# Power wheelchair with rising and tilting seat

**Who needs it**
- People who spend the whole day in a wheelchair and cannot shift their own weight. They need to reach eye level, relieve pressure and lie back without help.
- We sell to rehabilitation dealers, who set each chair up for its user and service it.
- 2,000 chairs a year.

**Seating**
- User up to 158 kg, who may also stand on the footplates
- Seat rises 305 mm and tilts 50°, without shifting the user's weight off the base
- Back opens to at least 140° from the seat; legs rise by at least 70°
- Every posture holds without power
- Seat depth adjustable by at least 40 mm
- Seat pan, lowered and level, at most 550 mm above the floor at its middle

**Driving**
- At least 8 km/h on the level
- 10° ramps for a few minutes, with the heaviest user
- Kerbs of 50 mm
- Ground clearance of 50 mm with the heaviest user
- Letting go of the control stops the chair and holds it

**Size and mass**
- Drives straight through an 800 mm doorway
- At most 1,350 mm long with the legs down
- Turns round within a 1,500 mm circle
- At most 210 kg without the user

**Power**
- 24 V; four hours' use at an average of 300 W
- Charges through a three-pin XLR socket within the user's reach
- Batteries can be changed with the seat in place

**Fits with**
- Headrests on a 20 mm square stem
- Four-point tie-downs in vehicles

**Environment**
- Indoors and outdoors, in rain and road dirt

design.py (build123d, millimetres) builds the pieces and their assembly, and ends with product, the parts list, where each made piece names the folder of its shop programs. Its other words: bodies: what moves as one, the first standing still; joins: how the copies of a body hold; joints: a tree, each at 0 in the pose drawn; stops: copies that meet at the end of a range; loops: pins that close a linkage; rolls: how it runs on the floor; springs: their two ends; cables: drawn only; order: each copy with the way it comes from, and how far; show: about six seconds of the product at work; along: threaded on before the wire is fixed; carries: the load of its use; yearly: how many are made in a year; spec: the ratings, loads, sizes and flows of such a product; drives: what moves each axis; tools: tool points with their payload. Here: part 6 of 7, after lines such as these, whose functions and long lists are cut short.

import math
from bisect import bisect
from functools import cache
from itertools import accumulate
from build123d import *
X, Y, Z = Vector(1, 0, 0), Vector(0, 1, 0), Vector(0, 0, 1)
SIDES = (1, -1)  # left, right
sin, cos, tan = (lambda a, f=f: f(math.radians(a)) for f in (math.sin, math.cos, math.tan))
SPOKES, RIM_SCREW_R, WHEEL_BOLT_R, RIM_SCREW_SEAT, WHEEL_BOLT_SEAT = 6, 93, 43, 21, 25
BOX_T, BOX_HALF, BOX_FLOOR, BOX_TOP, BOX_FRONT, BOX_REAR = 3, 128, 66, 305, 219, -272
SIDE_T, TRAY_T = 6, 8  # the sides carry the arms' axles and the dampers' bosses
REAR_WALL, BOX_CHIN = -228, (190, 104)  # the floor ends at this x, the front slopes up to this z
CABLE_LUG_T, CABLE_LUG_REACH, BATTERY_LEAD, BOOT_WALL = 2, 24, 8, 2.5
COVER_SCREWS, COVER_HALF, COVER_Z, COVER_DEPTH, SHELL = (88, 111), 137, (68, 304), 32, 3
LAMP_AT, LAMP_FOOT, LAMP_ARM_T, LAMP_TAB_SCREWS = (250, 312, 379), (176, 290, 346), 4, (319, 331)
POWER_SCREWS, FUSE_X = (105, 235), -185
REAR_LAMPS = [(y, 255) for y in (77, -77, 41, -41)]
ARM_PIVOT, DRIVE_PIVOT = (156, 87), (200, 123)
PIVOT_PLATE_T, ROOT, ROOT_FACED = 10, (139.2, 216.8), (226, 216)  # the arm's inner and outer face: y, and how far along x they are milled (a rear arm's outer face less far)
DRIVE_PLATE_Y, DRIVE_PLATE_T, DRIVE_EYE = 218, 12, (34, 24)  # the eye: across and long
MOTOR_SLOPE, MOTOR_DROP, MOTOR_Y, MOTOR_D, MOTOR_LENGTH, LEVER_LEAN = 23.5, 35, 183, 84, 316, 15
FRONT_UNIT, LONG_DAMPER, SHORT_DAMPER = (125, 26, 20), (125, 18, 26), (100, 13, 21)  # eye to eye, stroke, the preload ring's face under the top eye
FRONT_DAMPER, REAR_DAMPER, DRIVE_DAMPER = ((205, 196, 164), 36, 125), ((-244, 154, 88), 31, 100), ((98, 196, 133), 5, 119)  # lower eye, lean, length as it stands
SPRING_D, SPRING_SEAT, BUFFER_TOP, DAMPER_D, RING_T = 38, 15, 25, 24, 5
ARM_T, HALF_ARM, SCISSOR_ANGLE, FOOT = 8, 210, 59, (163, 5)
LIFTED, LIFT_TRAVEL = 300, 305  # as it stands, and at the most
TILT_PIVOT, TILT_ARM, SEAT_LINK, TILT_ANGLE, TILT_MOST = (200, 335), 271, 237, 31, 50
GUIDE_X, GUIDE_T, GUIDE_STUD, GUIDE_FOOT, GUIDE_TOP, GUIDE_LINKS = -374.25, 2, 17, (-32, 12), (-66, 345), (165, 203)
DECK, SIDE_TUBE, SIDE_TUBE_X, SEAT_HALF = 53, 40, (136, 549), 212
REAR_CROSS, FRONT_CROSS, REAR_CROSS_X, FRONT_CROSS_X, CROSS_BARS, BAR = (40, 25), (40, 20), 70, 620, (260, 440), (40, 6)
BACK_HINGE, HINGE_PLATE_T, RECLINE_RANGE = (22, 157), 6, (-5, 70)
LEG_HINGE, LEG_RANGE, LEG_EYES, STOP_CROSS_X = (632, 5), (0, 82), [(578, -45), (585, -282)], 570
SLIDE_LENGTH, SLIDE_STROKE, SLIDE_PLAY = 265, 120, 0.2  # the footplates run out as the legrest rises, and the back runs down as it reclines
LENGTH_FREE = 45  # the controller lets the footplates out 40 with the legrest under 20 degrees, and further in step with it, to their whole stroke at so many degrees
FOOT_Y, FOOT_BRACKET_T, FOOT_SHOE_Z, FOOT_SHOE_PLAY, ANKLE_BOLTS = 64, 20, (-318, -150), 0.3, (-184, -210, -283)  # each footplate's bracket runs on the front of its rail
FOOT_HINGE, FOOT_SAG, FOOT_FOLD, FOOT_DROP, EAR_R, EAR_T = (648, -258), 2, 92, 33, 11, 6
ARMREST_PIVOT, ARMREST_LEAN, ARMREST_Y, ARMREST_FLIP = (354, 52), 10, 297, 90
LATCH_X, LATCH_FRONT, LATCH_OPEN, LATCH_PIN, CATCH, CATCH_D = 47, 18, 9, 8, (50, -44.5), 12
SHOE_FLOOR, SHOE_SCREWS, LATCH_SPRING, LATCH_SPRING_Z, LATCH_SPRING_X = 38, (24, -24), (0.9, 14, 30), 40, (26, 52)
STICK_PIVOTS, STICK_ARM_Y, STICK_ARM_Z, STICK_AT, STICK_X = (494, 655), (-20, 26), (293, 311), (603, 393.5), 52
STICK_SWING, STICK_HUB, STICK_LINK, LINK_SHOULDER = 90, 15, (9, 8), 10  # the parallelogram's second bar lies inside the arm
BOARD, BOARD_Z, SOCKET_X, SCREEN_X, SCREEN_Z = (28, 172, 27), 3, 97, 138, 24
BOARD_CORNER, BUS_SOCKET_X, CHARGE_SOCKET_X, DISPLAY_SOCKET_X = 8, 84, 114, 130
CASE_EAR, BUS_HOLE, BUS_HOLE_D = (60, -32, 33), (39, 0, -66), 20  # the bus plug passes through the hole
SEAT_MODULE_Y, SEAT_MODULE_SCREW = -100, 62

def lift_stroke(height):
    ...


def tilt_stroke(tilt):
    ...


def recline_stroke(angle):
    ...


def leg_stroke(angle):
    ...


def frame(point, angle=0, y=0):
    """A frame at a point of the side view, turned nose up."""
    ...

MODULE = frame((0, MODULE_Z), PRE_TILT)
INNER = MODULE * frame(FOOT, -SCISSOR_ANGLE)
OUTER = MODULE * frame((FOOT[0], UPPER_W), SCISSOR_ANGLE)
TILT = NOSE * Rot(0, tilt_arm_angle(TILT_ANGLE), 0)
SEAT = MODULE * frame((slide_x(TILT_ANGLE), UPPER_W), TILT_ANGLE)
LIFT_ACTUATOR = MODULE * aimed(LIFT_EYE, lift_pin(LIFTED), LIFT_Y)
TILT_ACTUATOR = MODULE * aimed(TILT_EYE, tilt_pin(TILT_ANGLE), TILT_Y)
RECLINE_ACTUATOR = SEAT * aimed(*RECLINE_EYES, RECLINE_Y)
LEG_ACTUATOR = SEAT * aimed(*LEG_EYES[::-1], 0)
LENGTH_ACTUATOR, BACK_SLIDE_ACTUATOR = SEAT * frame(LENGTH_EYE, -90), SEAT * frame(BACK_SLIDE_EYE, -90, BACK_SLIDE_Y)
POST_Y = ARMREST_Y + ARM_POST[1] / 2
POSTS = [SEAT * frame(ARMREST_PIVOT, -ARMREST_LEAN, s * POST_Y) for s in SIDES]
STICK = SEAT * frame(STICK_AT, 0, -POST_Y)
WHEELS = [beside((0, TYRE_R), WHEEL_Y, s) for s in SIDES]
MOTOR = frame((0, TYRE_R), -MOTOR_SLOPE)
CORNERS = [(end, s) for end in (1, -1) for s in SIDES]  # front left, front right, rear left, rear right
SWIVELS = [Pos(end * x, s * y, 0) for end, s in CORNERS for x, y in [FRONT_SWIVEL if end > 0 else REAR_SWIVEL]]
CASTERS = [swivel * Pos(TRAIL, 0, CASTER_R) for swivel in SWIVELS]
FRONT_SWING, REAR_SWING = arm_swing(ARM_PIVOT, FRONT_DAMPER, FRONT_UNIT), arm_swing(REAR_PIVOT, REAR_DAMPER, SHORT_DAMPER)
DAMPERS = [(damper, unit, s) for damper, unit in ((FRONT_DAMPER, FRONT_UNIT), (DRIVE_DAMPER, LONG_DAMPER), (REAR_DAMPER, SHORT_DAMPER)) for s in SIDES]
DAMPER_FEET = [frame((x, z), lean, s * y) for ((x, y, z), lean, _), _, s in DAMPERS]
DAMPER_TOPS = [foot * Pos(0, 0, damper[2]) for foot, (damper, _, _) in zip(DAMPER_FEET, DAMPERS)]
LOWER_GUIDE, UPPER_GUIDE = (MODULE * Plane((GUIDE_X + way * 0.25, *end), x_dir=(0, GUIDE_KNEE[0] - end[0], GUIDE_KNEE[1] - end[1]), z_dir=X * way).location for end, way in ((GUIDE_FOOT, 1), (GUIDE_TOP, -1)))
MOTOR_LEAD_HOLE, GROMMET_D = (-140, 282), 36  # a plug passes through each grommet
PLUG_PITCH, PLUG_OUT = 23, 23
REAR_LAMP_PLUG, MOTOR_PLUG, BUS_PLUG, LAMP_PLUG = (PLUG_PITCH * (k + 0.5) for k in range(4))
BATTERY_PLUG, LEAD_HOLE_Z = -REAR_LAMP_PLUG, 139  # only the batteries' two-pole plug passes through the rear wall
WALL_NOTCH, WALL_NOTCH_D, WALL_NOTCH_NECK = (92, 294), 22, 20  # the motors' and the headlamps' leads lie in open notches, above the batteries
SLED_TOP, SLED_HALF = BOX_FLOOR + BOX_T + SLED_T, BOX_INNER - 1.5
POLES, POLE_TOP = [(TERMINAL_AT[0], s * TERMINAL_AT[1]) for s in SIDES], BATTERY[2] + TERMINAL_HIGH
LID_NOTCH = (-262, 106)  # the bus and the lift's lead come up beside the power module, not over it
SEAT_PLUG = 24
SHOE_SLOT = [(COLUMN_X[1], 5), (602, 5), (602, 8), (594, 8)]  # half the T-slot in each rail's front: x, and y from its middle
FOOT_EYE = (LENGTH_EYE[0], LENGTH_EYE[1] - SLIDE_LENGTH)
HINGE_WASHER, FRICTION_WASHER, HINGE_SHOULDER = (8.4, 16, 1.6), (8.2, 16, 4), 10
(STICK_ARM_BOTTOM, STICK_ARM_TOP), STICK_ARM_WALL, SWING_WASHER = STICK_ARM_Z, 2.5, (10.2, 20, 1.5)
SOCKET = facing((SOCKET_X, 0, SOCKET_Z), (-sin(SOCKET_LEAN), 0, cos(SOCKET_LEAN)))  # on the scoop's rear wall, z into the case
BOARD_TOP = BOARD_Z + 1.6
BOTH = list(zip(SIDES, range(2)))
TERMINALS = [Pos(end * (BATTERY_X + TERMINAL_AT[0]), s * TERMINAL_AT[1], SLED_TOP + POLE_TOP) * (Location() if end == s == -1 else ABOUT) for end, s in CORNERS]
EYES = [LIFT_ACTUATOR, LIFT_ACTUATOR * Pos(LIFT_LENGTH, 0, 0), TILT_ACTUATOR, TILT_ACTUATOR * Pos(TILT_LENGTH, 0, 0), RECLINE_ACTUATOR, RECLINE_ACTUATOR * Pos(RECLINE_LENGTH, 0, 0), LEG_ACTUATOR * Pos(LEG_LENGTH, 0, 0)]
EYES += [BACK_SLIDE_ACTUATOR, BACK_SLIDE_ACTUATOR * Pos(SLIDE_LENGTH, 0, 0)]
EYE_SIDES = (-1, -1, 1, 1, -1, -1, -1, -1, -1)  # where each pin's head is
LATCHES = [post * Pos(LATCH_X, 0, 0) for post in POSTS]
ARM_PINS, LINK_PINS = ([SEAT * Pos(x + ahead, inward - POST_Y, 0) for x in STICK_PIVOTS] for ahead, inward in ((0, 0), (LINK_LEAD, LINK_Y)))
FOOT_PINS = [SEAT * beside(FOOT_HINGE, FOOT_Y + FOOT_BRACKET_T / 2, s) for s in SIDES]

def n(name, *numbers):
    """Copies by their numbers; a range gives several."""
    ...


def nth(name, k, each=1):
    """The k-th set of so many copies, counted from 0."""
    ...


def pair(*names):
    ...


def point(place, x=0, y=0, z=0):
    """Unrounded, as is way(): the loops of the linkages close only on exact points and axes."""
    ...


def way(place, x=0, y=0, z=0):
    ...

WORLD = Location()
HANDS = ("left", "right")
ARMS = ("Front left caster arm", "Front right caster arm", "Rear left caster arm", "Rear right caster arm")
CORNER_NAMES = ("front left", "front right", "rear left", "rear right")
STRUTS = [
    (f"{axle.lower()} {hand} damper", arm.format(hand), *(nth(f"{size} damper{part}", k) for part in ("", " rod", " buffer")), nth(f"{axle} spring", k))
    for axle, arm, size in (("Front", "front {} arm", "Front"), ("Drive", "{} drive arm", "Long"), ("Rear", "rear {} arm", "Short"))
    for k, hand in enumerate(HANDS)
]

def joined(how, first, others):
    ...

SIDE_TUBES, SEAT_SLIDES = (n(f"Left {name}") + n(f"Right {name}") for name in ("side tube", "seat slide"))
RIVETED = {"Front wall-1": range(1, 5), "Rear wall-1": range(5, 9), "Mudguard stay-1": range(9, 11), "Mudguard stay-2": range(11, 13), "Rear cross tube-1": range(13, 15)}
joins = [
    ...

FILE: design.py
    *joined("rests", n("Battery sled"), pair("Battery")),
    *(join for k in (1, 2) for join in joined("weld", n("Box side", k), n("Front wall") + n("Wall lug", k) + n("Battery keeper", k) + n("Front post", k) + n("Rear seat post", k) + n("Mudguard stay", k) + n("Front pivot plate", k) + n("Rear pivot plate", k) + n("Tie-down loop", k + 2))),
    *(join for k in (1, 2) for join in joined("weld", n("Box side", k), n("Caster arm axle", k, k + 2) + n("Long damper boss", k, k + 2) + n("Short damper boss", k))),
    *(join for k in (1, 2) for join in joined("weld", n("Front pivot plate", k), n("Long damper boss", k, k + 2))),
    *(join for k in (1, 2) for join in joined("snap", n("Box side", k), n("Side grommet", k))),
    *joined("weld", n("Top bar"), pair("Rear seat post")),
    *joined("weld", n("Front wall"), pair("Front post")),
    *(join for k, link in enumerate(("Lower", "Upper")) for join in joined("snap", n(f"{link} cable guide"), nth("Guide cover", k, 2))),
    *(join for k in range(2) for join in joined("press", nth("Battery", k), nth("Terminal boot", k, 2))),
    *joined("snap", n("Rear wall"), n("Grommet") + pair("Notch grommet")),
    *(join for sheet, nuts in RIVETED.items() for join in joined("crimp", [sheet], n("Rivet nut", nuts))),  # pulled up with a setting tool
    *joined("glue", n("Seat rail", 2), pair("Key clip")),
    *joined("clamp", n("Hex key"), pair("Key clip")),
    *joined("snap", n("Rear cover"), pair("Rear indicator", "Tail lamp")),
    *joined("weld", n("Frame tube", 1), pair("Lower channel", "Frame lug") + n("Guide stud", 1)),
    *joined("weld", n("Frame tube", 2), pair("Upper channel") + n("Frame lug", 3, 4) + n("Rear guard")),
    *joined("weld", n("Rear guard"), n("Guide stud", 2)),
    *joined("weld", n("Front strip"), pair("Lower channel", "Foot block")),
    *joined("weld", n("Nose bar"), pair("Upper side plate")),
    *(j for tie in ("Inner tie", "Scissor bridge") for j in joined("weld", n(tie), pair("Inner scissor arm"))),
    *joined("weld", n("Outer tie"), pair("Outer scissor arm")),
    *joined("weld", n("Lever tube"), pair("Lift lever", "Lift lug")),
    *joined("weld", n("Tilt beam"), pair("Tilt arm", "Tilt lug")),
    *joined("weld", n("Rear cross tube"), pair("Hinge plate", "Seat cheek", "Recline lug")),
    *joined("weld", n("Front cross tube"), SEAT_SLIDES + pair("Knee lug", "Legrest actuator lug")),
    *(j for bar in pair("Cross bar") for j in joined("weld", [bar], SIDE_TUBES + pair("Seat cheek"))),
    *joined("weld", n("Back tube"), pair("Back bracket", "Back lug", "Slide lug")),
    *joined("weld", n("Front cross tube", 2), SEAT_SLIDES + pair("Legrest actuator lug")),
    *joined("weld", n("Carriage bar"), pair("Carriage lug")),
    *joined("press", n("Legrest column"), n("Column pin") + n("Length actuator pin")),
    *joined("press", n("Carriage pin"), pair("Carriage lug")),
    # Each half of the tape sticks to its piece; the halves only hook into each other, so the cushions pull off
    *(j for piece in ("Seat pan", "Seat cushion") for j in joined("glue", n(piece), n("Hook-and-loop tape", 1, 2))),
    *(j for piece in ("Back shell", "Back cushion") for j in joined("glue", n(piece), n("Hook-and-loop tape", 3, 4))),
    *joined("solder", n("Joystick board"), n("Stick")),
    *joined("glue", n("Joystick upper shell"), n("Display")),
    *joined("glue", n("Joystick lower shell"), n("Charging socket") + n("Horn membrane")),
    *joined("glue", n("Joystick lower shell"), n("Case gasket")),
    *joined("snap", n("Joystick lower shell"), n("Lead grommet")),
    *joined("press", n("Joystick lower shell"), pair("Ear insert")),  # melted in
]
for k in range(4):
    joins += joined("press", n(ARMS[k]), nth("Arm bush", k, 2) + nth("Swivel bearing outer ring", k, 2) + nth("Swivel cap", k))
    joins += joined("weld", nth("Caster fork", k), nth("Caster stem", k))
    joins += [j for half in (2 * k, 2 * k + 1) for j in joined("press", nth("Caster rim", half), nth("Caster bearing outer ring", half))]

for k, Hand in enumerate(("Left", "Right")):
    own = lambda *names: [c for name in names for c in nth(name, k)]
    joins += joined("weld", own("Rear seat post"), own("Rear seat bracket")) + joined("press", own("Rear seat post"), n("Rear post plug", 1 + k, 3 + k)) + joined("weld", own("Front post"), own("Post gusset", "Front seat bracket"))
    joins += joined("weld", n(f"{Hand} drive arm"), own("Tie-down loop") + n("Short damper boss", 3 + k)) + joined("press", n(f"{Hand} drive arm"), nth("Drive arm bush", k, 2)) + joined("press", n(ARMS[k]), own("Drive arm axle"))
    joins += joined("clamp", own("Drive tyre"), own("Outer rim", "Inner rim"))
    joins += joined("weld", own("Hub"), own("Hub flange")) + joined("glue", n(f"{Hand} lamp"), own("Headlamp lens", "Indicator lens"))  # the lamp is sold with its lenses
    joins += joined("weld", own("Lower channel"), own("Foot block")) + joined("weld", own("Upper channel"), own("Pivot boss", "Tilt track", "Upper side plate")) + joined("weld", own("Tilt track"), own("Track stop"))
    joins += joined("press", own("Inner scissor arm"), n("Pivot bush", 1 + k, 3 + k)) + joined("weld", own("Inner scissor arm"), own("Lift lever", "Roller boss")) + joined("press", own("Outer scissor arm"), n("Pivot bush", 5 + k))
    joins += joined("press", own("Tilt arm"), n("Pivot bush", 7 + k, 9 + k)) + joined("weld", [SIDE_TUBES[k]], own("Hinge plate"))
    joins += joined("press", own("Back hinge arm"), n("Pivot bush", 11 + k)) + joined("press", own("Knee plate"), n("Pivot bush", 13 + k))
    joins += joined("press", own("Seat rail"), n("Rail cap", 1 + k, 3 + k)) + joined("press", own("Hip plate"), nth("Clinch nut", k, 2)) + joined("press", own("Armrest post"), nth("Armrest bush", k, 2))
    joins += joined("glue", own("Pad rail"), own("Arm pad")) + joined("glue", own("Calf plate"), own("Calf pad")) + joined("glue", own("Hip plate"), n(f"{Hand} hip pad")) + joined("glue", own("Latch shoe"), own("Reflector"))
    joins += joined("press", own("Latch shoe"), own("Latch pin")) + joined("press", own("Armrest cheek"), own("Catch pin")) + joined("tie", own("Armrest post"), own("Cable tie")) + joined("press", own("Armrest post"), own("Post foot")) + joined("press", own("Back upright"), own("Upright cap"))


def hinge(name, on, moves, at, axis=(0, -1, 0), **more):
    return {"name": name, "type": "hinge", "on": on, "moves": moves, "at": at, "axis": list(axis), **more}


def actuator(name, on, place, *ends):
    """The case swings on its eye, and the rod runs in the case."""
    return [hinge(f"{name} actuator swing", on, f"{name} actuator", point(place)), {"name": name, "type": "slide", "on": f"{name} actuator", "moves": f"{name} rod", "at": point(place, 200), "axis": way(place, 1), "range": sorted(round(e, 2) for e in ends)}]


def on_ground(k):
    """A front caster that climbs presses its drive wheel down: standing on the ground, that wheel closes its own damper."""
    return {f"drive {HANDS[k]} damper": DRIVE_DAMPER[2] - LONG_DAMPER[0] + LONG_DAMPER[1]}


joints, stops, springs = [], [], []
for k, (corner, (end, s)) in enumerate(zip(CORNER_NAMES, CORNERS)):
    joints += [
        hinge(f"{corner} suspension", "chassis", f"{corner} arm", [end * ARM_PIVOT[0], s * sum(ROOT) / 2, ARM_PIVOT[1]], (0, -end, 0), range=FRONT_SWING if end > 0 else REAR_SWING, **({"after": on_ground(k)} if end > 0 else {})),
        hinge(f"{corner} swivel", f"{corner} arm", f"{corner} fork", point(SWIVELS[k], z=240), (0, 0, 1)),
        hinge(f"{corner} caster", f"{corner} fork", f"{corner} caster", point(CASTERS[k]), (0, 1, 0)),
    ]
for (s, k), hand in zip(BOTH, HANDS):
    joints += [
        hinge(f"{hand} drive suspension", f"front {hand} arm", f"{hand} drive arm", [DRIVE_PIVOT[0], s * (DRIVE_PLATE_Y + DRIVE_EYE[1] / 2), DRIVE_PIVOT[1]], (0, 1, 0)),  # its damper sets its travel
        hinge(f"{hand} wheel", f"{hand} drive arm", f"{hand} wheel", point(WHEELS[k]), (0, 1, 0)),
    ]
# Each arm's travel ends inside its damper: on the piston at full length, and on the rubber bump stop when closed
for (name, arm, body, piston_rod, bump_stop, spring_copy), (damper, (length, stroke, ring_at), _), top, foot in zip(STRUTS, DAMPERS, DAMPER_TOPS, DAMPER_FEET):
    ends, swing = [damper[2] - length, damper[2] - length + stroke], next(joint for joint in joints if joint["moves"] == arm)
    joints += [hinge(f"{name} swing", "chassis", name, point(top)), {"name": name, "type": "slide", "on": name, "moves": f"{name} rod", "at": point(foot, z=60), "axis": way(foot, z=1), "range": ends} | ({"after": swing["after"]} if "after" in swing else {})]
    stops += [{"joint": joint, "at": at, "between": body + other} for joint, span in ((name, ends), (swing["name"], swing.get("range", []))) for at, other in zip(span, (piston_rod, bump_stop))]
    springs.append({"copy": spring_copy[0], "from": [name, point(top, z=-ring_at)], "to": [f"{name} rod", point(foot, z=SPRING_SEAT)]})
joints += [
    hinge("inner arms", "chassis", "inner arms", point(INNER)),
    hinge("scissor", "inner arms", "outer arms", point(INNER, -HALF_ARM)),
    hinge("upper frame", "outer arms", "upper frame", point(OUTER)),
    *actuator("lift", "chassis", LIFT_ACTUATOR, lift_stroke(0), lift_stroke(LIFT_TRAVEL)),
    hinge("tilt arms", "upper frame", "tilt arms", point(TILT)),
    hinge("seat", "tilt arms", "seat", point(TILT, -TILT_ARM)),
    *actuator("tilt", "upper frame", TILT_ACTUATOR, tilt_stroke(0), tilt_stroke(TILT_MOST)),  # 0 to 50 degrees
    hinge("back", "seat", "back", point(SEAT * frame(BACK_HINGE))),
    *actuator("recline", "seat", RECLINE_ACTUATOR, *map(recline_stroke, RECLINE_RANGE)),  # 85 to 160 degrees between seat and back; the controller stops tilt and recline before the back passes level, where the actuator would meet the frame; a range can't say so
    hinge("knee", "seat", "legrest", point(SEAT * frame(LEG_HINGE))),
    *actuator("legrest", "legrest", LEG_ACTUATOR, *map(leg_stroke, LEG_RANGE)),  # 0 to 82 degrees
    hinge("leg length actuator swing", "legrest", "leg length actuator", point(LENGTH_ACTUATOR)),
    {"name": "leg length", "type": "slide", "on": "leg length actuator", "moves": "leg length rod", "at": point(LENGTH_ACTUATOR, 200), "axis": way(LENGTH_ACTUATOR, 1), "range": [0, SLIDE_STROKE], "after": {"legrest": round(leg_stroke(LENGTH_FREE), 2)}},  # it runs out as the legrest rises, and is drawn in before the legrest comes down
    hinge("carriage eye", "leg length rod", "foot carriage", point(SEAT * frame(FOOT_EYE))),
    {"name": "back slide", "type": "slide", "on": "back", "moves": "back shell", "at": point(BACK_SLIDE_ACTUATOR, 100), "axis": way(BACK_SLIDE_ACTUATOR, 1), "range": [0, SLIDE_STROKE], "after": {"recline": round(recline_stroke(RECLINE_RANGE[1]), 2)}},  # it follows the recline, and keeps the back against the seat
    hinge("lower guide", "chassis", "lower guide", point(LOWER_GUIDE), way(MODULE, 1)),
    hinge("guide knee", "lower guide", "upper guide", point(LOWER_GUIDE, GUIDE_LINKS[0]), way(MODULE, 1)),
]
stops += [{"joint": "lift", "at": round(lift_stroke(0), 2), "between": n("Lift rest", 3) + n("Upper channel")}, {"joint": "tilt", "at": round(tilt_stroke(0), 2), "between": n("Tilt rest") + n("Cross bar", 2)}]
stops += [{"joint": "tilt", "at": round(tilt_stroke(TILT_MOST), 2), "between": n("Track stop") + n("Short roller", 5)}, {"joint": "legrest", "at": 0, "between": n("Knee plate") + n("Front cross tube", 2)}]
# A footplate folds up flat against its calf pad, with its side wall outside it. An armrest flips back once its handle is squeezed toward the post; a disc spring takes out its play
for (s, k), hand in zip(BOTH, HANDS):
    joints += [
        hinge(f"{hand} footplate", "foot carriage", f"{hand} footplate", point(FOOT_PINS[k], z=HINGE_SHOULDER / 2), range=[0, FOOT_FOLD], holds_by=nth("Friction washer", k) + n(f"{hand.title()} footplate")),
        hinge(f"{hand} armrest", "seat", f"{hand} armrest", point(POSTS[k]), range=[0, ARMREST_FLIP], after={f"{hand} latch": LATCH_OPEN}, holds_by=nth("Armrest latch", k) + nth("Catch pin", k)),
        hinge(f"{hand} latch", f"{hand} armrest", f"{hand} latch", point(LATCHES[k]), range=[0, LATCH_OPEN]),
    ]
    springs.append({"copy": nth("Latch spring", k)[0], **{end: [f"{hand} {body}", point(POSTS[k], x, 0, LATCH_SPRING_Z)] for end, body, x in zip(("from", "to"), ("armrest", "latch"), LATCH_SPRING_X)}})
    stops += [{"joint": f"{hand} latch", "at": at, "between": nth("Armrest latch", k) + nth("Latch shoe", k)} for at in (0, LATCH_OPEN)]
    stops += [{"joint": f"{hand} footplate", "at": at, "between": n(f"{hand.title()} footplate") + nth(stop, k)} for at, stop in ((0, "Foot bracket"), (FOOT_FOLD, "Calf pad"))]
    stops += [{"joint": f"{hand} armrest", "at": at, "between": nth("Armrest post", k) + nth("Armrest stop screw", k)} for at in (0, ARMREST_FLIP)]
# The joystick swings outward on a parallelogram, and keeps pointing ahead; a disc spring at each end of the arm holds it
SWING_AXIS, SWING_Z = way(SEAT, z=-1), sum(STICK_ARM_Z) / 2
joints += [
    hinge("joystick swing", "right armrest", "joystick arm", point(ARM_PINS[0], z=SWING_Z), SWING_AXIS, range=[0, STICK_SWING], holds_by=n("Swing spring") + n("Swing washer", 2)),
    hinge("joystick", "joystick arm", "joystick", point(ARM_PINS[1], z=SWING_Z), SWING_AXIS),
    hinge("joystick link", "right armrest", "joystick link", point(LINK_PINS[0], z=STICK_ARM_TOP - 5), SWING_AXIS),
]
stops += [{"joint": "joystick swing", "at": at, "between": n("Joystick arm") + n("Joystick link")} for at in (0, STICK_SWING)]
loops = [
    *({"between": [f"{name} rod", arm], "at": point(foot), "axis": [0, 1, 0]} for (name, arm, *_), foot in zip(STRUTS, DAMPER_FEET)),
    {"between": ["chassis", "outer arms"], "type": "slot", "at": point(OUTER, -2 * HALF_ARM), "axis": [0, 1, 0], "along": way(MODULE, 1)},
    {"between": ["upper frame", "inner arms"], "type": "slot", "at": point(INNER, -2 * HALF_ARM), "axis": [0, 1, 0], "along": way(MODULE, 1)},
    {"between": ["upper frame", "seat"], "type": "slot", "at": point(SEAT), "axis": [0, 1, 0], "along": way(MODULE, 1)},
    *({"between": between, "at": point(EYES[k]), "axis": [0, 1, 0]} for between, k in ((["lift rod", "inner arms"], 1), (["tilt rod", "tilt arms"], 3), (["recline rod", "back"], 5), (["legrest rod", "seat"], 6))),
    *({"between": ["legrest", "foot carriage"], "type": "slot", "at": point(SEAT, SHOE_SLOT[1][0] - 4, 0, z), "axis": [0, 1, 0], "along": way(LENGTH_ACTUATOR, 1)} for z in (FOOT_SHOE_Z[1] - 5, ANKLE_BOLTS[1])),
    {"between": ["upper guide", "upper frame"], "at": point(UPPER_GUIDE), "axis": way(MODULE, 1)},
    {"between": ["joystick link", "joystick"], "at": point(LINK_PINS[1], z=STICK_ARM_TOP - 5), "axis": SWING_AXIS},
]


def put(copies, come, travel=60, **more):
    return {"put": list(copies), "from": [round(v, 6) for v in Vector(*come)], "travel": travel, **more}


def route_in(copies, *moves):
    """Its way out from its place, move by move."""
    return {"put": list(copies), "path": [[round(v, 4) for v in move] for move in moves]}


def start(copies):
    return {"put": list(copies)}


def aside(name, steps, come, travel=300, **more):
    """Built as a group, then put on."""
    return [{"group": name, "steps": steps}, {"put": [f"@{name}"], **more} if come is None else put([f"@{name}"], come, travel)]


def sides(name, each=1, inward=False, travel=60, first=0):
    """The left copies come from the left and the right ones from the right, or each from between the two."""
    return [put(nth(name, first + k, each), Y * s * (-1 if inward else 1), travel) for s, k in BOTH]


def pivots(name, row, outward):
    return sides(name, inward=not outward, travel=38 if name == "Main pivot pin" else 30, first=2 * row)


def shims(row, come):
    """They are slipped in between the plates, before the pins."""
    return put(nth("Pivot shim", row, 2), come, 50)


def nuts(row, outward):
    return [*pivots("Pivot washer", row, outward), *pivots("Jam nut", row, outward)]


def eye_pin(k):
    """Beside the scissor's arm the nut is held in place first."""
    pin = put(nth("Eye pin", k), Y * EYE_SIDES[k], 50)
    return [put(nth("Eye nut", k), UP), pin] if k == 1 else [pin, put(nth("Eye nut", k), -Y * EYE_SIDES[k], 20)]


def bearing(kind, k):
    return nth(f"{kind} bearing outer ring", k) + nth(f"{kind} bearing inner ring", k)


def strut(k, come, travel):
    """The spring goes over the damper, and the ring is screwed down on it: then the unit holds its own preload."""
    name, _, body, piston_rod, bump_stop, spring_copy = STRUTS[k]
    up = way(DAMPER_FEET[k], z=1)
    return aside(name, [start(body + piston_rod + bump_stop), put(spring_copy, up, 125), put(nth("Preload ring", k), up, 40)], come, travel)


def caster_corner(k):
    s, out = SIDES[k % 2], Y * SIDES[k % 2]
    arm = [start(n(ARMS[k])), put(n("Arm bush", 2 * k + 1), -out, 15), put(n("Arm bush", 2 * k + 2), out, 15), put(bearing("Swivel", 2 * k), -Z, 15), put(nth("Stem spacer", k), Z, 70), put(bearing("Swivel", 2 * k + 1), Z, 35)]
    arm += [put(nth("Drive arm axle", k), -out, 110) if k < 2 else put(nth("Motor buffer", k - 2), Z, 15)]
    arm = [*aside(f"{CORNER_NAMES[k]} arm", arm, out, 180), put(nth("Arm washer", k), out, 10), put(nth("Arm screw", k), out, 25)]
    if k < 2:
        return [*arm, *strut(k, out, 90), put(n("Damper screw", 1 + k, 7 + k), out, 45)]
    return [*strut(k + 2, out, 60), put(n("Damper screw", 3 + k), out, 45), *arm, put(n("Damper screw", 9 + k), -out, 70)]


def caster_fork(k):
    wheel = [start(nth("Caster tyre", k)), *sides("Caster rim", first=2 * k), *sides("Caster rim screw", 2, first=2 * k), put(bearing("Caster", 2 * k), Y, 15), put(nth("Bearing spacer", k), -Y), put(bearing("Caster", 2 * k + 1), -Y, 15)]
    fork = [start(nth("Caster fork", k)), put(nth("Caster stem", k), Z, 15), *aside(f"{CORNER_NAMES[k]} caster", wheel, -Z, 140), put(nth("Axle spacer", k, 2), X, 100), put(nth("Caster axle", k), Y, 95), put(nth("Axle nut", k), -Y, 20)]
    return [*aside(f"{CORNER_NAMES[k]} fork", fork, -Z, 230), put(nth("Stem washer", k), Z, 30), put(nth("Stem nut", k), Z, 30), put(nth("Swivel cap", k), Z, 15)]


def drive_unit(s, k):
    out, hand = Y * s, HANDS[k]
    arm = [start(n(f"{hand.title()} drive arm")), put(n("Short damper boss", 3 + k), -out, 20), put(nth("Tie-down loop", k), X, 20), put(n("Drive arm bush", 2 * k + 1), -out, 20), put(n("Drive arm bush", 2 * k + 2), out, 20)]
    arm += [*strut(2 + k, -out, 40), put(n("Damper screw", 9 + k), -out, 45), put(n(f"{hand.title()} gearmotor") + nth("Gearmotor shaft", k) + nth("Freewheel lever", k), -out, 170), put(nth("Gearbox screw", k, 4), out, 30)]
    return [*aside(f"{hand} drive unit", arm, out, 220), put(n("Arm washer", 5 + k), out, 10), put(n("Arm screw", 5 + k), out, 25), put(n("Damper screw", 3 + k), out, 45)]


def drive_wheel(s, k):
    out, hand = Y * s, HANDS[k]
    hub = aside(f"{hand} hub", [start(nth("Hub flange", k)), put(nth("Hub", k), -out)], out, 70)
    wheel = aside(f"{hand} wheel", [start(nth("Drive tyre", k)), put(nth("Outer rim", k), out), put(nth("Inner rim", k), -out), put(nth("Rim screw", k, SPOKES), out)], out, 110)
    return [*hub, put(nth("Hub washer", k), out, 25), put(nth("Hub nut", k), out, 25), *wheel, put(nth("Wheel bolt", k, 3), out, 40)]


UP, AHEAD, SEAT_UP, SEAT_AHEAD = (Vector(way(place, *v)) for place in (MODULE, SEAT) for v in ((0, 0, 1), (1, 0, 0)))


def joystick():
    """The display's lead is plugged in with the upper shell held beside the lower one."""
    board = [start(n("Stick")), put(n("Stick seal"), -SEAT_UP, 15), put(n("Joystick board"), -SEAT_UP, 20), put(nth("Stick screw", 0, 4), -SEAT_UP, 15)]
    pod = [start(n("Joystick lower shell")), *sides("Ear insert", travel=10), put(n("Charging socket"), way(STICK * SOCKET, z=-1), 50), put(n("Lead grommet"), -SEAT_UP, 15), put(n("Horn membrane"), SEAT_UP, 70), put(n("Case gasket"), SEAT_UP, 10), *aside("joystick board", board, SEAT_UP, 30)]
    pod += [*aside("upper shell", [start(n("Joystick upper shell")), put(n("Display"), SEAT_UP, 15)], SEAT_UP, 100), put(nth("Case screw", 0, 4), -SEAT_UP, 80)]
    pod += [*aside("joystick bracket", [start(n("Joystick bracket")), put(n("Joystick bolt"), SEAT_UP, 130)], -SEAT_UP, 70), put(pair("Joystick screw"), -SEAT_UP, 20), *sides("Ear screw", travel=20), put(n("Swing washer", 3), -SEAT_UP, 65)]
    steps = [put(n("Joystick stud"), -SEAT_UP, 20), put(n("Joystick mount"), -SEAT_UP, 110), put(n("Swing washer", 1), -SEAT_UP, 55), put(n("Link washer", 1), -SEAT_UP, 10), put(n("Joystick link"), -SEAT_UP, 20), put(n("Link screw", 1), -SEAT_UP, 25)]
    steps += [put(n("Link washer", 2), SEAT_UP, 10), *aside("joystick", pod, SEAT_UP, 160), put(n("Link screw", 2), -SEAT_UP, 25), put(n("Joystick arm"), -SEAT_UP, 65)]
    return [*steps, put(n("Swing washer", 2, 4), -SEAT_UP, 45), put(pair("Swing spring"), -SEAT_UP, 45), put(pair("Joystick nut"), -SEAT_UP, 45)]


def armrest(s, k):
    out, hand, up, ahead = Y * s, HANDS[k], Vector(way(POSTS[k], z=1)), Vector(way(POSTS[k], 1))
    own = lambda *names: [c for name in names for c in nth(name, k)]
    steps = [start(own("Armrest post")), *sides("Armrest bush", travel=15, first=2 * k), put(own("Post foot"), -up, 15), {"put": own("Cable tie"), "in_place": "tied"}]
    steps += [*aside(f"{hand} pad rail", [start(own("Post head")), put(own("Pad rail"), SEAT_UP, 20), put(nth("Pad screw", k, 2), -SEAT_UP, 70)], up, 70), put(nth("Head screw", k, 2), out, 20), put(own("Front head screw"), ahead, 25)]
    lever = [start(own("Armrest latch")), put(own("Armrest handle"), ahead, 20), put(nth("Handle screw", k, 2), -ahead, 40)]
    steps += [put(own("Latch shoe"), ahead, 20), put(nth("Shoe screw", k, 2), ahead, 45), put(own("Latch spring"), ahead, 20), *aside(f"{hand} latch", lever, ahead, 40), put(own("Latch pin"), out, 30), put(own("Reflector"), out, 10)]
    steps += [*(joystick() if s < 0 else []), put(own("Arm pad"), SEAT_AHEAD * -0.2 + SEAT_UP if s < 0 else SEAT_UP, 60)]
    steps += [put(own("Hip pad clamp"), ahead, 40), put(own("Hip clamp screw"), ahead, 40), *aside(f"{hand} hip plate", [start(own("Hip plate")), put(nth("Clinch nut", k, 2), -out, 10)], -out, 20), put(nth("Hip plate screw", k, 2), out, 55), put(n(f"{hand.title()} hip pad"), -out, 20)]
    clamp = [put(own("Armrest clamp"), out, 50), put(nth("Clamp screw", k, 2), out, 25), *aside(f"{hand} armrest cheek", [start(own("Armrest cheek")), put(own("Catch pin"), out, 25)], out, 20), route_in(nth("Cheek screw", k, 2), out * -67, SEAT_UP * -40, out * 350), put(own("Stop washer"), out, 10), put(own("Armrest stop screw"), out, 25)]
    return [*clamp, put(own("Armrest washer"), SEAT_UP, 40), put(own("Armrest nut"), SEAT_UP, 40), *aside(f"{hand} armrest", steps, out, 120), put(own("Disc spring"), out, 10), put(own("Armrest pin"), out, 75)]


lower_frame = [start(n("Frame tube", 1)), put(pair("Frame lug"), AHEAD, 20), put(n("Guide stud", 1), -AHEAD, 20), put(pair("Lower channel"), AHEAD, 20), *sides("Foot block", inward=True, travel=30), put(n("Front strip"), AHEAD, 20), put(nth("Lift rest", 0, 4), UP, 20), put(nth("Rest screw", 0, 8), UP, 35)]
upper_frame = [start(n("Frame tube", 2)), put(n("Frame lug", 3, 4), AHEAD, 20), put(pair("Upper channel"), AHEAD, 20), *sides("Pivot boss", inward=True, travel=30), *sides("Tilt track"), *sides("Track stop", travel=20), *sides("Upper side plate"), put(n("Nose bar"), AHEAD, 40)]
upper_frame += [*aside("rear guard", [start(n("Rear guard")), put(n("Guide stud", 2), AHEAD, 70)], -AHEAD, 70), put(pair("Tilt rest"), UP, 20), put(nth("Rest screw", 2, 4), UP, 40), *sides("Short roller", inward=True, travel=30)]
inner_arms = [start(n("Lever tube")), put(n("Lift lug", 2), Y), put(n("Lift lug", 1), Y)]
for (s, k), hand in zip(BOTH, HANDS):
    inner_arms += aside(f"{hand} inner arm", [start(nth("Inner scissor arm", k)), put(nth("Lift lever", k), -Y * s, 20), put(nth("Lever bolt", k, 2), -Y * s, 20), put(nth("Roller boss", k), Y * s, 20)], Y * s, 60)
inner_arms += [put(n("Inner tie") + n("Scissor bridge"), way(INNER, z=1), 80), *pivots("Pivot bush", 0, True), *pivots("Pivot bush", 1, True)]
scissor = [start(n("Outer tie")), *sides("Outer scissor arm"), *pivots("Pivot bush", 2, True), *aside("inner arms", inner_arms, way(INNER, -1), 320), shims(1, UP), *pivots("Pivot pin", 0, False), *nuts(0, True)]
tilt_arms = [start(n("Tilt beam")), put(pair("Tilt lug"), UP - AHEAD, 30), *sides("Tilt arm"), *pivots("Pivot bush", 3, False), *pivots("Pivot bush", 4, True)]
front_frame = [start(n("Front cross tube")), put(pair("Knee lug", "Legrest actuator lug"), -SEAT_UP, 20), *(put([SEAT_SLIDES[k]], Y * s) for s, k in BOTH), put(n("Front cross tube", 2), SEAT_UP, 30)]
seat_frame = [start(n("Cross bar")), *(put([SIDE_TUBES[k]], Y * s) for s, k in BOTH), put(n("Cross bar", 2), SEAT_UP, 20), put(pair("Hinge plate"), -SEAT_AHEAD, 20), put(n("Rear cross tube"), SEAT_UP, 160), put(pair("Seat cheek"), -SEAT_UP, 60), put(pair("Recline lug"), -SEAT_AHEAD, 50), put(n("Rivet nut", 13, 14), SEAT_UP, 15)]
seat_frame += [*aside("front frame", front_frame, SEAT_AHEAD, 300), *sides("Seat rail"), *sides("Rail screw", 3, True, 55), put(nth("Slot nut", 0, 4)[::2], -SEAT_AHEAD, 320), put(nth("Slot nut", 0, 4)[1::2], SEAT_AHEAD, 270), put(n("Rail cap", 1, 2), -SEAT_AHEAD, 15), put(n("Rail cap", 3, 4), SEAT_AHEAD, 15)]
back_shell = [start(n("Back shell")), put(n("Slide clevis"), -SEAT_AHEAD, 20), put(pair("Clevis screw"), SEAT_AHEAD, 20), put(n("Headrest socket"), -SEAT_AHEAD, 30), put(nth("Socket screw", 0, 4), SEAT_AHEAD, 20), put(n("Hand screw"), -SEAT_AHEAD, 20)]
back_shell += [put(n("Slide actuator", 2) + n("Slide actuator rod", 2), -SEAT_AHEAD, 40), *eye_pin(8)]
back = [start(n("Back tube")), put(pair("Back lug"), -SEAT_AHEAD, 20), put(pair("Slide lug"), SEAT_UP, 20), *sides("Back bracket"), put(pair("Back upright"), SEAT_AHEAD, 40), *sides("Back hinge arm"), *sides("Back screw", 4, travel=20), *sides("Blanking screw", 3, travel=15), put(pair("Upright cap"), SEAT_UP, 15), *pivots("Pivot bush", 5, False)]
back += [put(pair("Back shoe"), -SEAT_UP, 370), *aside("back shell", back_shell, SEAT_AHEAD, 60), put(nth("Shell screw", 0, 8), SEAT_AHEAD, 20), *eye_pin(7)]
carriage = [start(n("Carriage bar")), put(pair("Carriage lug"), SEAT_AHEAD, 20), put(n("Slide actuator") + n("Slide actuator rod"), SEAT_UP, 40), put(n("Carriage pin"), Y, 40), put(pair("Foot bracket"), SEAT_AHEAD, 20), put(pair("Foot shoe"), -SEAT_AHEAD, 20)]
carriage += [put(nth("Foot shoe screw", 0, 6), SEAT_AHEAD, 65), put(pair("Heel screw"), -SEAT_UP, 15), *sides("Footplate washer", travel=10)]  # the shoes' screws are tightened once the shoes lie in the column
for (s, k), hand in zip(BOTH, HANDS):
    carriage += aside(f"{hand} footplate", [start(n(f"{hand.title()} footplate")), put(nth("Toe screw", k), -SEAT_UP, 20)], SEAT_AHEAD, 60)
carriage += [*sides("Friction washer", travel=10), *sides("Footplate screw", travel=45), *sides("Footplate nut", inward=True, travel=15)]
legrest = [start(n("Legrest column")), *aside("foot carriage", carriage, -SEAT_UP, 340), put(pair("Pin spacer"), SEAT_UP, 40), put(n("Length actuator pin"), Y, 120)]
legrest += [*sides("Knee plate"), *sides("Calf bracket"), *sides("Column screw", 2, travel=40), *sides("Rail end screw", 2, travel=15), *pivots("Pivot bush", 6, True), put(pair("Calf plate"), SEAT_AHEAD, 20), put(nth("Calf screw", 0, 4), SEAT_AHEAD, 20), put(pair("Calf pad"), SEAT_AHEAD, 20)]
module = [*lower_frame, *sides("Short roller", inward=True, travel=30, first=2), *aside("scissor", scissor, UP, 80), shims(0, UP), *pivots("Main pivot pin", 0, False), *sides("Short roller pin", inward=True, travel=30), *sides("Roller pin screw", 2, True, 15, 2)]
module += [put(n("Lift actuator") + n("Lift actuator rod"), UP, 45), *eye_pin(0), *eye_pin(1), *aside("upper frame", upper_frame, UP, 80), shims(2, UP), *pivots("Pivot pin", 1, False), *sides("Long roller pin", inward=True, travel=40), *sides("Roller pin screw", 2, True, 15)]
module += [*aside("tilt arms", tilt_arms, UP + AHEAD, 120), shims(3, -UP), *pivots("Main pivot pin", 1, True), put(n("Tilt actuator") + n("Tilt actuator rod"), UP, 180), *eye_pin(2), *eye_pin(3)]
module += [route_in(n("Upper cable guide"), AHEAD * 6, UP * -60, AHEAD * -100), put(n("Guide screw", 2), AHEAD, 14)]
module.insert(-2, put(n("Lower cable guide"), -AHEAD, 30))
module[-2]["turn"] = {"at": point(UPPER_GUIDE), "axis": list(AHEAD), "angle": -20}
module += [put(n("Guide rivet"), AHEAD, 20), put(n("Guide screw", 1), -AHEAD, 20), put(pair("Guide cover"), AHEAD, 20), put(n("Guide cover", 3, 4), -AHEAD, 20)]
module += [*sides("Short roller", travel=30, first=4), *aside("seat frame", seat_frame, UP, 200), shims(4, -SEAT_UP), *pivots("Pivot pin", 2, False), *nuts(1, True), *sides("Short roller pin", travel=30, first=2), *sides("Roller pin screw", 2, travel=15, first=4)]
rear_wall = [start(n("Rear wall")), put(n("Rivet nut", range(5, 9)), -X, 15), put(n("Grommet") + pair("Notch grommet"), -X, 15), put(n("Power module") + pair("Cover spacer"), -X, 30), put(pair("Module screw"), -X, 60)]
sled = [start(n("Battery sled")), put(n("Battery tray"), Z), put(n("Fuse holder"), Z, 30), put(n("Fuse screw"), Z, 40), put(pair("Battery"), Z, 30)]
sled += [put(n("Battery strap"), Z, 220), put(pair("Strap washer"), Z, 10), put(pair("Strap screw"), Z, 15), *(put(nth(name, 0, 4), Z, 20) for name in ("Cable lug", "Terminal washer", "Terminal screw", "Terminal boot"))]
LID_LEAN = 14  # the lid goes in nose first, under the front seat brackets

order = [
    start(n("Box floor")), put(n("Front wall"), Z), *sides("Box side"), put(pair("Wall lug", "Battery keeper"), Z),
    *(step for name in ("Front pivot plate", "Rear pivot plate", "Mudguard stay", "Short damper boss") for step in sides(name)),
    *(step for name in ("Caster arm axle", "Long damper boss") for first in (0, 2) for step in sides(name, first=first)),
    put(pair("Rear seat post"), Z), put(n("Top bar"), Z), put(pair("Front post"), Z), put(pair("Post gusset"), X), put(pair("Front seat bracket", "Rear seat bracket"), Z), *sides("Tie-down loop", first=2),
    put(pair("Rear post plug"), -X, 15), put(n("Rear post plug", 3, 4), X, 15), *sides("Side grommet", travel=15), put(pair("Rivet nut"), X, 15), put(n("Rivet nut", 3, 4, range(9, 13)), Z, 15),
    *caster_corner(0), *caster_corner(1), *(step for s, k in BOTH for step in drive_unit(s, k)),
    *caster_corner(2), *caster_corner(3),
    put(n("Front cover"), X, 250), put(n("Cover screw", 1, 2), X, 50), route_in(n("Shroud"), X * 6, Z * 8, X * 400), put(n("Cover screw", range(9, 13)), Z, 100),
    *(step for k in range(4) for step in caster_fork(k)), *(step for s, k in BOTH for step in drive_wheel(s, k)),
    route_in(n("Battery lid"), (X * -cos(LID_LEAN) + Z * sin(LID_LEAN)) * 95, Z * 150) | {"turn": {"at": [BOX_FRONT, 0, BOX_TOP], "axis": [0, 1, 0], "angle": LID_LEAN}}, put(n("Cover screw", range(5, 9)), Z, 100),
    put(n("Left lamp bracket") + n("Right lamp bracket"), Z), *sides("Lamp bracket screw", 2, travel=20),
    put(n("Left lamp") + n("Right lamp"), Z), put(pair("Headlamp lens"), X), put(pair("Indicator lens"), X), put(pair("Lamp screw"), -Z, 18),
    *aside("lift and tilt module", module, Z, 120), put(nth("Frame shim", 0, 4), UP, 30), *sides("Frame bolt", 2, travel=25), *(route_in(nth("Frame nut", k, 2), Y * -16 * s, UP * 55, Y * 150 * s) for s, k in BOTH),
    put(n("Seat pan"), SEAT_UP, 160), put(nth("Pan screw", 0, 4), SEAT_UP, 30), put(n("Seat module"), SEAT_UP, 160), put(pair("Seat module screw"), SEAT_UP, 60), put(pair("Key clip"), -SEAT_UP, 10), put(n("Hex key"), -SEAT_UP, 10),
    *aside("back", back, SEAT_UP, 80), shims(5, -SEAT_AHEAD), *pivots("Pivot pin", 3, True), *nuts(2, False), route_in(n("Recline actuator") + n("Recline actuator rod"), SEAT_UP * 30, -X * 200), *eye_pin(4), *eye_pin(5),
    put(n("Legrest actuator") + n("Legrest actuator rod"), -SEAT_UP), *eye_pin(6), put(n("Eye sleeve"), Y, 70), *sides("Eye spacer", travel=45), *aside("legrest", legrest, SEAT_AHEAD, 140),
    shims(6, SEAT_AHEAD), *(route_in(n("Pivot pin", 9 + k), Y * -30 * s, SEAT_AHEAD * 100 + SEAT_UP * 5) for s, k in BOTH), *nuts(3, True), put(n("Column pin"), Y, 160),
    put(n("Front pan"), SEAT_UP, 60), put(nth("Front pan screw", 0, 4), SEAT_UP, 30),
    *(step for s, k in BOTH for step in armrest(s, k)),
    put(n("Hook-and-loop tape", 1, 2), SEAT_UP, 20), put(n("Hook-and-loop tape", 3, 4), SEAT_AHEAD, 20), put(n("Back cushion"), SEAT_AHEAD, 700), put(n("Seat cushion"), SEAT_AHEAD + SEAT_UP * 0.3, 600),
    # The batteries go in last, wired and booted. To change them: rear cover off, all plugs out of the power module, rear wall off, sled out
    *aside("batteries", sled, -X, 580), *aside("rear wall", rear_wall, None, path=[[0, 0, 3.4], [-200, 0, 0]], turn={"at": [REAR_WALL, 0, BOX_FLOOR + BOX_T], "axis": [0, -1, 0], "angle": 10}), put(pair("Wall screw"), -X, 80),
    *aside("rear cover", [start(n("Rear cover")), put(pair("Rear indicator", "Tail lamp"), -X, 20)], -X, 120), put(n("Cover screw", 3, 4), -X, 50),
]


def cable(d, *legs, finish="black rubber"):
    """Legs are (body, frame, points). It leaves and arrives along its first and last stretch."""
    spots = [(body, (place * Pos(*p)).position) for body, place, points in legs for p in points]
    ways = [(b[1] - a[1]).normalized() for a, b in zip(spots, spots[1:])]
    ways = [ways[0], *((a + b).normalized() for a, b in zip(ways, ways[1:])), ways[-1]]
    return {"d": d, "finish": finish, "through": [[body, [round(v, 2) for v in spot], [round(v, 3) for v in along]] for (body, spot), along in zip(spots, ways)]}


def in_box(*points):
    return "chassis", WORLD, points


def on_seat(*points):
    return "seat", SEAT, points


PLUG_X, PLUG_Z, LEAD_Z = REAR_WALL - PLUG_OUT, POWER_SCREWS[1] - 59, SLED_TOP + POLE_TOP + BATTERY_LEAD / 2
SEAT_PLUG_Z, FUSE_Z = DECK + 18, SLED_TOP + TRAY_T + 10

def seat_plug_lead(k, ahead):
    """Out of the seat module's plug k pitches to the right."""
    return [(REAR_CROSS_X + ahead * run, SEAT_MODULE_Y - k * SEAT_PLUG, SEAT_PLUG_Z) for run in (34, 42)]


def through_wall(y):
    """From the batteries' plug into the battery box, on a quarter circle."""
    r = PLUG_Z - 3 - LEAD_HOLE_Z
    return [(PLUG_X, y, PLUG_Z), *((PLUG_X + r - r * cos(a), y, PLUG_Z - 3 - r * sin(a)) for a in (0, 30, 60, 90))]


def drip_loop(side, plug, rises):
    """From a plug of the power module down, and on a half circle to where it rises beside the module."""
    a, b = Vector(PLUG_X, side * plug, PLUG_Z - 8), Vector(rises[0], side * rises[1], PLUG_Z - 8)
    return [(a.X, a.Y, PLUG_Z), *(tuple((a + b) / 2 + (a - b) / 2 * cos(t) - Z * (a - b).length / 2 * sin(t)) for t in range(0, 181, 30)), (b.X, b.Y, PLUG_Z + 8)]


def through_lid(side):
    x, y = LID_NOTCH
    return [*drip_loop(side, BUS_PLUG, (-249, 113)), (-250, side * 113, 250), (-255, side * 112, 277), (x, side * y, BOX_TOP)]


def lug_end(k):
    """Out of a cable lug's barrel."""
    return [point(TERMINALS[k], CABLE_LUG_REACH + run, 0, BATTERY_LEAD / 2) for run in (0, 6)]


# Supply: two 12 V 55 Ah batteries in series give 24 V, 100 A through the fuse and 16 mm2 leads, to the power module, whose two-pole battery plug isolates it; each pole has a boot, and the leads stay on the sled; the charger plugs into the joystick and charges through the bus at 8 A.
# Power module: each gearmotor on a 90 A bridge and its brake on a 1 A output (four-core lead, 6 mm2 for the motor); the lift actuator on a 15 A channel; the lamps on 2 A outputs, with a plug for each headlamp and one for the rear lamps.
# Bus, 24 V 15 A and CAN: power module, cable guide, seat module, joystick. The joystick board makes 5 V 0.5 A for its controller, the stick, the display with its keys, and the horn, which the horn key, reversing and faults sound.
# Seat module: tilt, recline, back slide, legrest and leg length actuators on 15 A channels; each actuator's lead also carries its end switches and potentiometer.
# Interlock: from the legrest's and the leg length's potentiometers the seat module keeps the foot carriage above the chassis's floor, whatever the seat's height; it stops both if either reads out of range.
# Motor, actuator, lamp and bus leads have several cores, the return among them, and each is drawn as one cable
# Stop: the joystick's off key (which also silences its CAN transceiver, past the controller), a stick let go or whose two channels disagree, a freewheel lever, the charger or a broken bus makes the power module open its relay, and the brakes fall in.
cables = [
    cable(BATTERY_LEAD, in_box(*lug_end(2), (-164, 75, 283), (-173, 73, 262), (-176, 70, 200), (-180, 68, 125), (FUSE_X + 1, 60, FUSE_Z + 9), (FUSE_X, 40, FUSE_Z), (FUSE_X, 30, FUSE_Z)), finish="#c0281e rubber"),
    cable(BATTERY_LEAD, in_box(*through_wall(BATTERY_PLUG - 5), (-196, -24, 138), (-180, -48, 131), (-178, -66, 112), (-183, -58, 93), (FUSE_X, -40, FUSE_Z), (FUSE_X, -30, FUSE_Z)), finish="#c0281e rubber"),
    cable(BATTERY_LEAD, in_box(*through_wall(BATTERY_PLUG + 5), (-195, 2, 145), (-180, 20, 172), (-175, 28, 255), (-166, 31, 282), (-142, 36, LEAD_Z), (20, 60, LEAD_Z), (60, 73, LEAD_Z), *lug_end(0)[::-1])),
    cable(BATTERY_LEAD, in_box(*lug_end(3), (-60, -73, LEAD_Z), (0, -58, LEAD_Z), (60, -73, LEAD_Z), *lug_end(1)[::-1])),
]
for (s, k), hand in zip(BOTH, HANDS):
    (mx, mz), (ny, nz) = MOTOR_LEAD_HOLE, WALL_NOTCH
    motor_lead = [(-263, 102.5, 245), (-262, 102.5, 262), (-253, 99.5, 284), (-232, ny + 2.5, nz), (-215, ny + 2.5, nz), (-188, 96, nz), (-160, 105, nz - 1), (mx - 3, 125, mz + 8.5), (mx + 12, 152, mz + 8)]
    lamp_lead = [(-240, 98.5, 262), (-240, 97.5, 276), (-241, 91, 286), (-238, ny - 5, 296), (REAR_WALL, ny - 5.5, 301.5), (-205, 88, 302), (-165, 100, 303), (-125, 108, 301), (-70, 112, 294), (120, 114, 293), (152, 114.5, 297), (170, 115, 311), (182, 128, 326), (187, 146, 343), (196, 164, 351)]
    lamp_lead += [(LAMP_FOOT[0] + u, LAMP_FOOT[1] + v, LAMP_FOOT[2] + w) for u, v, w in ((17, -95, 3), (2, -40, 3), (0, -18, 8), (0, -14, 20))]
    cables += [
        cable(12, in_box(*drip_loop(s, MOTOR_PLUG, motor_lead[0]), *((x, s * y, z) for x, y, z in motor_lead)), (f"{hand} drive arm", MOTOR, [(-120, s * 177, 39), (-94, s * MOTOR_Y, 31), (-85, s * MOTOR_Y, 14), (-85, s * MOTOR_Y, MOTOR_D / 2 - MOTOR_DROP - 1)])),
        cable(3, in_box(*drip_loop(s, LAMP_PLUG, lamp_lead[0]), *((x, s * y, z) for x, y, z in lamp_lead))),
    ]
cables += [cable(3, in_box((PLUG_X - 6, REAR_LAMP_PLUG + y / 12, PLUG_Z), (PLUG_X - 7, REAR_LAMP_PLUG + y / 12, PLUG_Z - 8), (-272, REAR_LAMP_PLUG + y / 5, PLUG_Z - 16), (-284, y * 0.6, 190), (-278, y * 0.95, z - 25), (-282, y, z - 3), (BOX_REAR - COVER_DEPTH + 11, y, z))) for y, z in REAR_LAMPS]
cables += [
    cable(5, in_box(*through_lid(1), (-257, 95, 322), (-238, 55, 328), (-222, 16, 332), (-208, 0, 342)), ("lift actuator", LIFT_ACTUATOR, [(98, -50, -4), (88, -56, 8), (75, -56, 10)])),
    cable(
        7,
        in_box(*through_lid(-1), (-270, -96, 323), (-290, -72, 330), (-312, -50, 330), (-338, -26, 326), (-364, -8, 338)),
        ("lower guide", LOWER_GUIDE, [(0, -15, 9), (22, -9, 8), (50, -7, 7), (GUIDE_LINKS[0] - 50, -7, 7), (GUIDE_LINKS[0] - 22, -10, 8), (GUIDE_LINKS[0] - 2, -19, 6)]),
        ("upper guide", UPPER_GUIDE, [(GUIDE_LINKS[1] - 2, -19, 6), (GUIDE_LINKS[1] - 22, -10, 8), (GUIDE_LINKS[1] - 50, -7, 7), (50, -7, 7), (22, -9, 8), (0, -15, 9)]),
        # The seat slides 185 as it tilts: this loop is 310 long, and its ends are 230 apart at the most
        ("upper frame", MODULE, [(GUIDE_X - 4, -50, 388), (-380, -72, 420), (-372, -112, 442), (-342, -146, 452)]),
        on_seat((-32, -156, 104), (2, -143, 80), *seat_plug_lead(1.5, -1)[::-1]),
    ),
    # A loop of 215, whose ends are 150 apart at the most
    cable(5, on_seat(*seat_plug_lead(0.5, -1), (-4, -114, 84)), ("upper frame", MODULE, [(-318, -108, 440), (-336, -90, 420), (-322, -70, 398)]), ("tilt actuator", TILT_ACTUATOR, [(20, -30, 18), (80, -34, 10), (140, -42, 4), (170, -40, 0), (176, -27, 0)])),
    # A loop of 240, whose ends are 170 apart at the most
    cable(5, on_seat(*seat_plug_lead(-1.5, -1), (0, -70, 76), (-28, -76, 102), (-52, -82, 134), (-68, -68, 160)), ("recline actuator", RECLINE_ACTUATOR, [(60, -72, 8), (50, -42, 0), (50, -20, 0)])),
    cable(5, on_seat(*seat_plug_lead(-0.5, -1), (8, -88, 92), (2, -84, 130)), ("back", SEAT, [(4, -76, 185), (30, -68, 250), (50, -66, 400)]), ("back", BACK_SLIDE_ACTUATOR, [(86, -28, 0), (80, -15, 0)])),
    # The legrest's two leads lie in a bight under the pan, which gives the 45 that they need as the knee straightens
    cable(
        5,
        on_seat(*seat_plug_lead(0, 1), (128, -96, 48), (160, -90, 39), (390, -90, 39), (425, -72, 39), (455, -74, 39), (470, -102, 39), (484, -130, 39), (513, -133, 39), (528, -104, 39), (533, -73, 35), (549, -54, 22), (575, -43, 16)),
        ("legrest", SEAT, [(602, -41, -12), (590, -39, -85), (586, -36, -160)]),
        ("legrest actuator", LEG_ACTUATOR, [(96, -33, 0), (88, -21, 0)]),
    ),
    cable(
        5,
        on_seat(*seat_plug_lead(-1, 1), (128, -78, 48), (160, -80, 39), (387, -80, 39), (423, -64, 39), (461, -67, 39), (478, -99, 39), (489, -123, 39), (508, -125, 39), (520, -102, 39), (526, -69, 35), (546, -46, 22), (575, -36, 16)),
        ("legrest", SEAT, [(604, -35, -12), (600, -31, -70), (607, -24, -100)]),
        ("leg length actuator", LENGTH_ACTUATOR, [(85, -16, -14), (88, -10, -11)]),
    ),
    cable(
        5,
        on_seat(*seat_plug_lead(1, 1), (128, -140, 50), (165, -156, 38), (380, -152, 20), (440, -150, -8), (430, -175, -55), (410, -235, -72), (428, -285, -30), (430, -288, 30)),
        ("right armrest", POSTS[1], [(62, 21, 24), (44, 17, 55), (33, 4, 76), (30.8, 0, 89), (34, -3, 105), (52, -10, 136), (62, -10, 165), (60, -6, 195), (66, 4, 215)]),
        ("right armrest", SEAT * Pos(0, -POST_Y, 0), [(470, 8, 250), (STICK_PIVOTS[0], 0, 251)]),
        ("joystick arm", SEAT * Pos(0, -POST_Y, 0), [(522, 0, 272), (550, 0, 286), (580, -14, 276), (602, -28, 282)]),
        ("joystick", STICK, [(8, -34, -92), (18, -19, -81), (32, -4, -76), (BUS_HOLE[0], 0, BUS_HOLE[2] - 2), (BUS_HOLE[0], 0, -48), (52, 0, -28), (BUS_SOCKET_X - 10, 0, -20), (BUS_SOCKET_X, 0, BOARD_Z)]),
    ),
    cable(4, ("joystick", STICK, [point(SOCKET, z=12), point(SOCKET, z=17), (80, 3, -35), (88, 6, -24), (106, 3, -17), (CHARGE_SOCKET_X, 0, -7), (CHARGE_SOCKET_X, 0, BOARD_Z)])),
    cable(1, ("joystick", STICK, [(SCREEN_X - 17, 0, SCREEN_Z), (SCREEN_X - 17, 0, SCREEN_Z - 4), (SCREEN_X - 24, 0, 18), (84, 0, 18), (78, 0, 14), (84, 0, 11), (DISPLAY_SOCKET_X - 6, 0, 13), (DISPLAY_SOCKET_X, 0, 10), (DISPLAY_SOCKET_X, 0, BOARD_TOP)]), finish="#c88a2a plastic"),
]
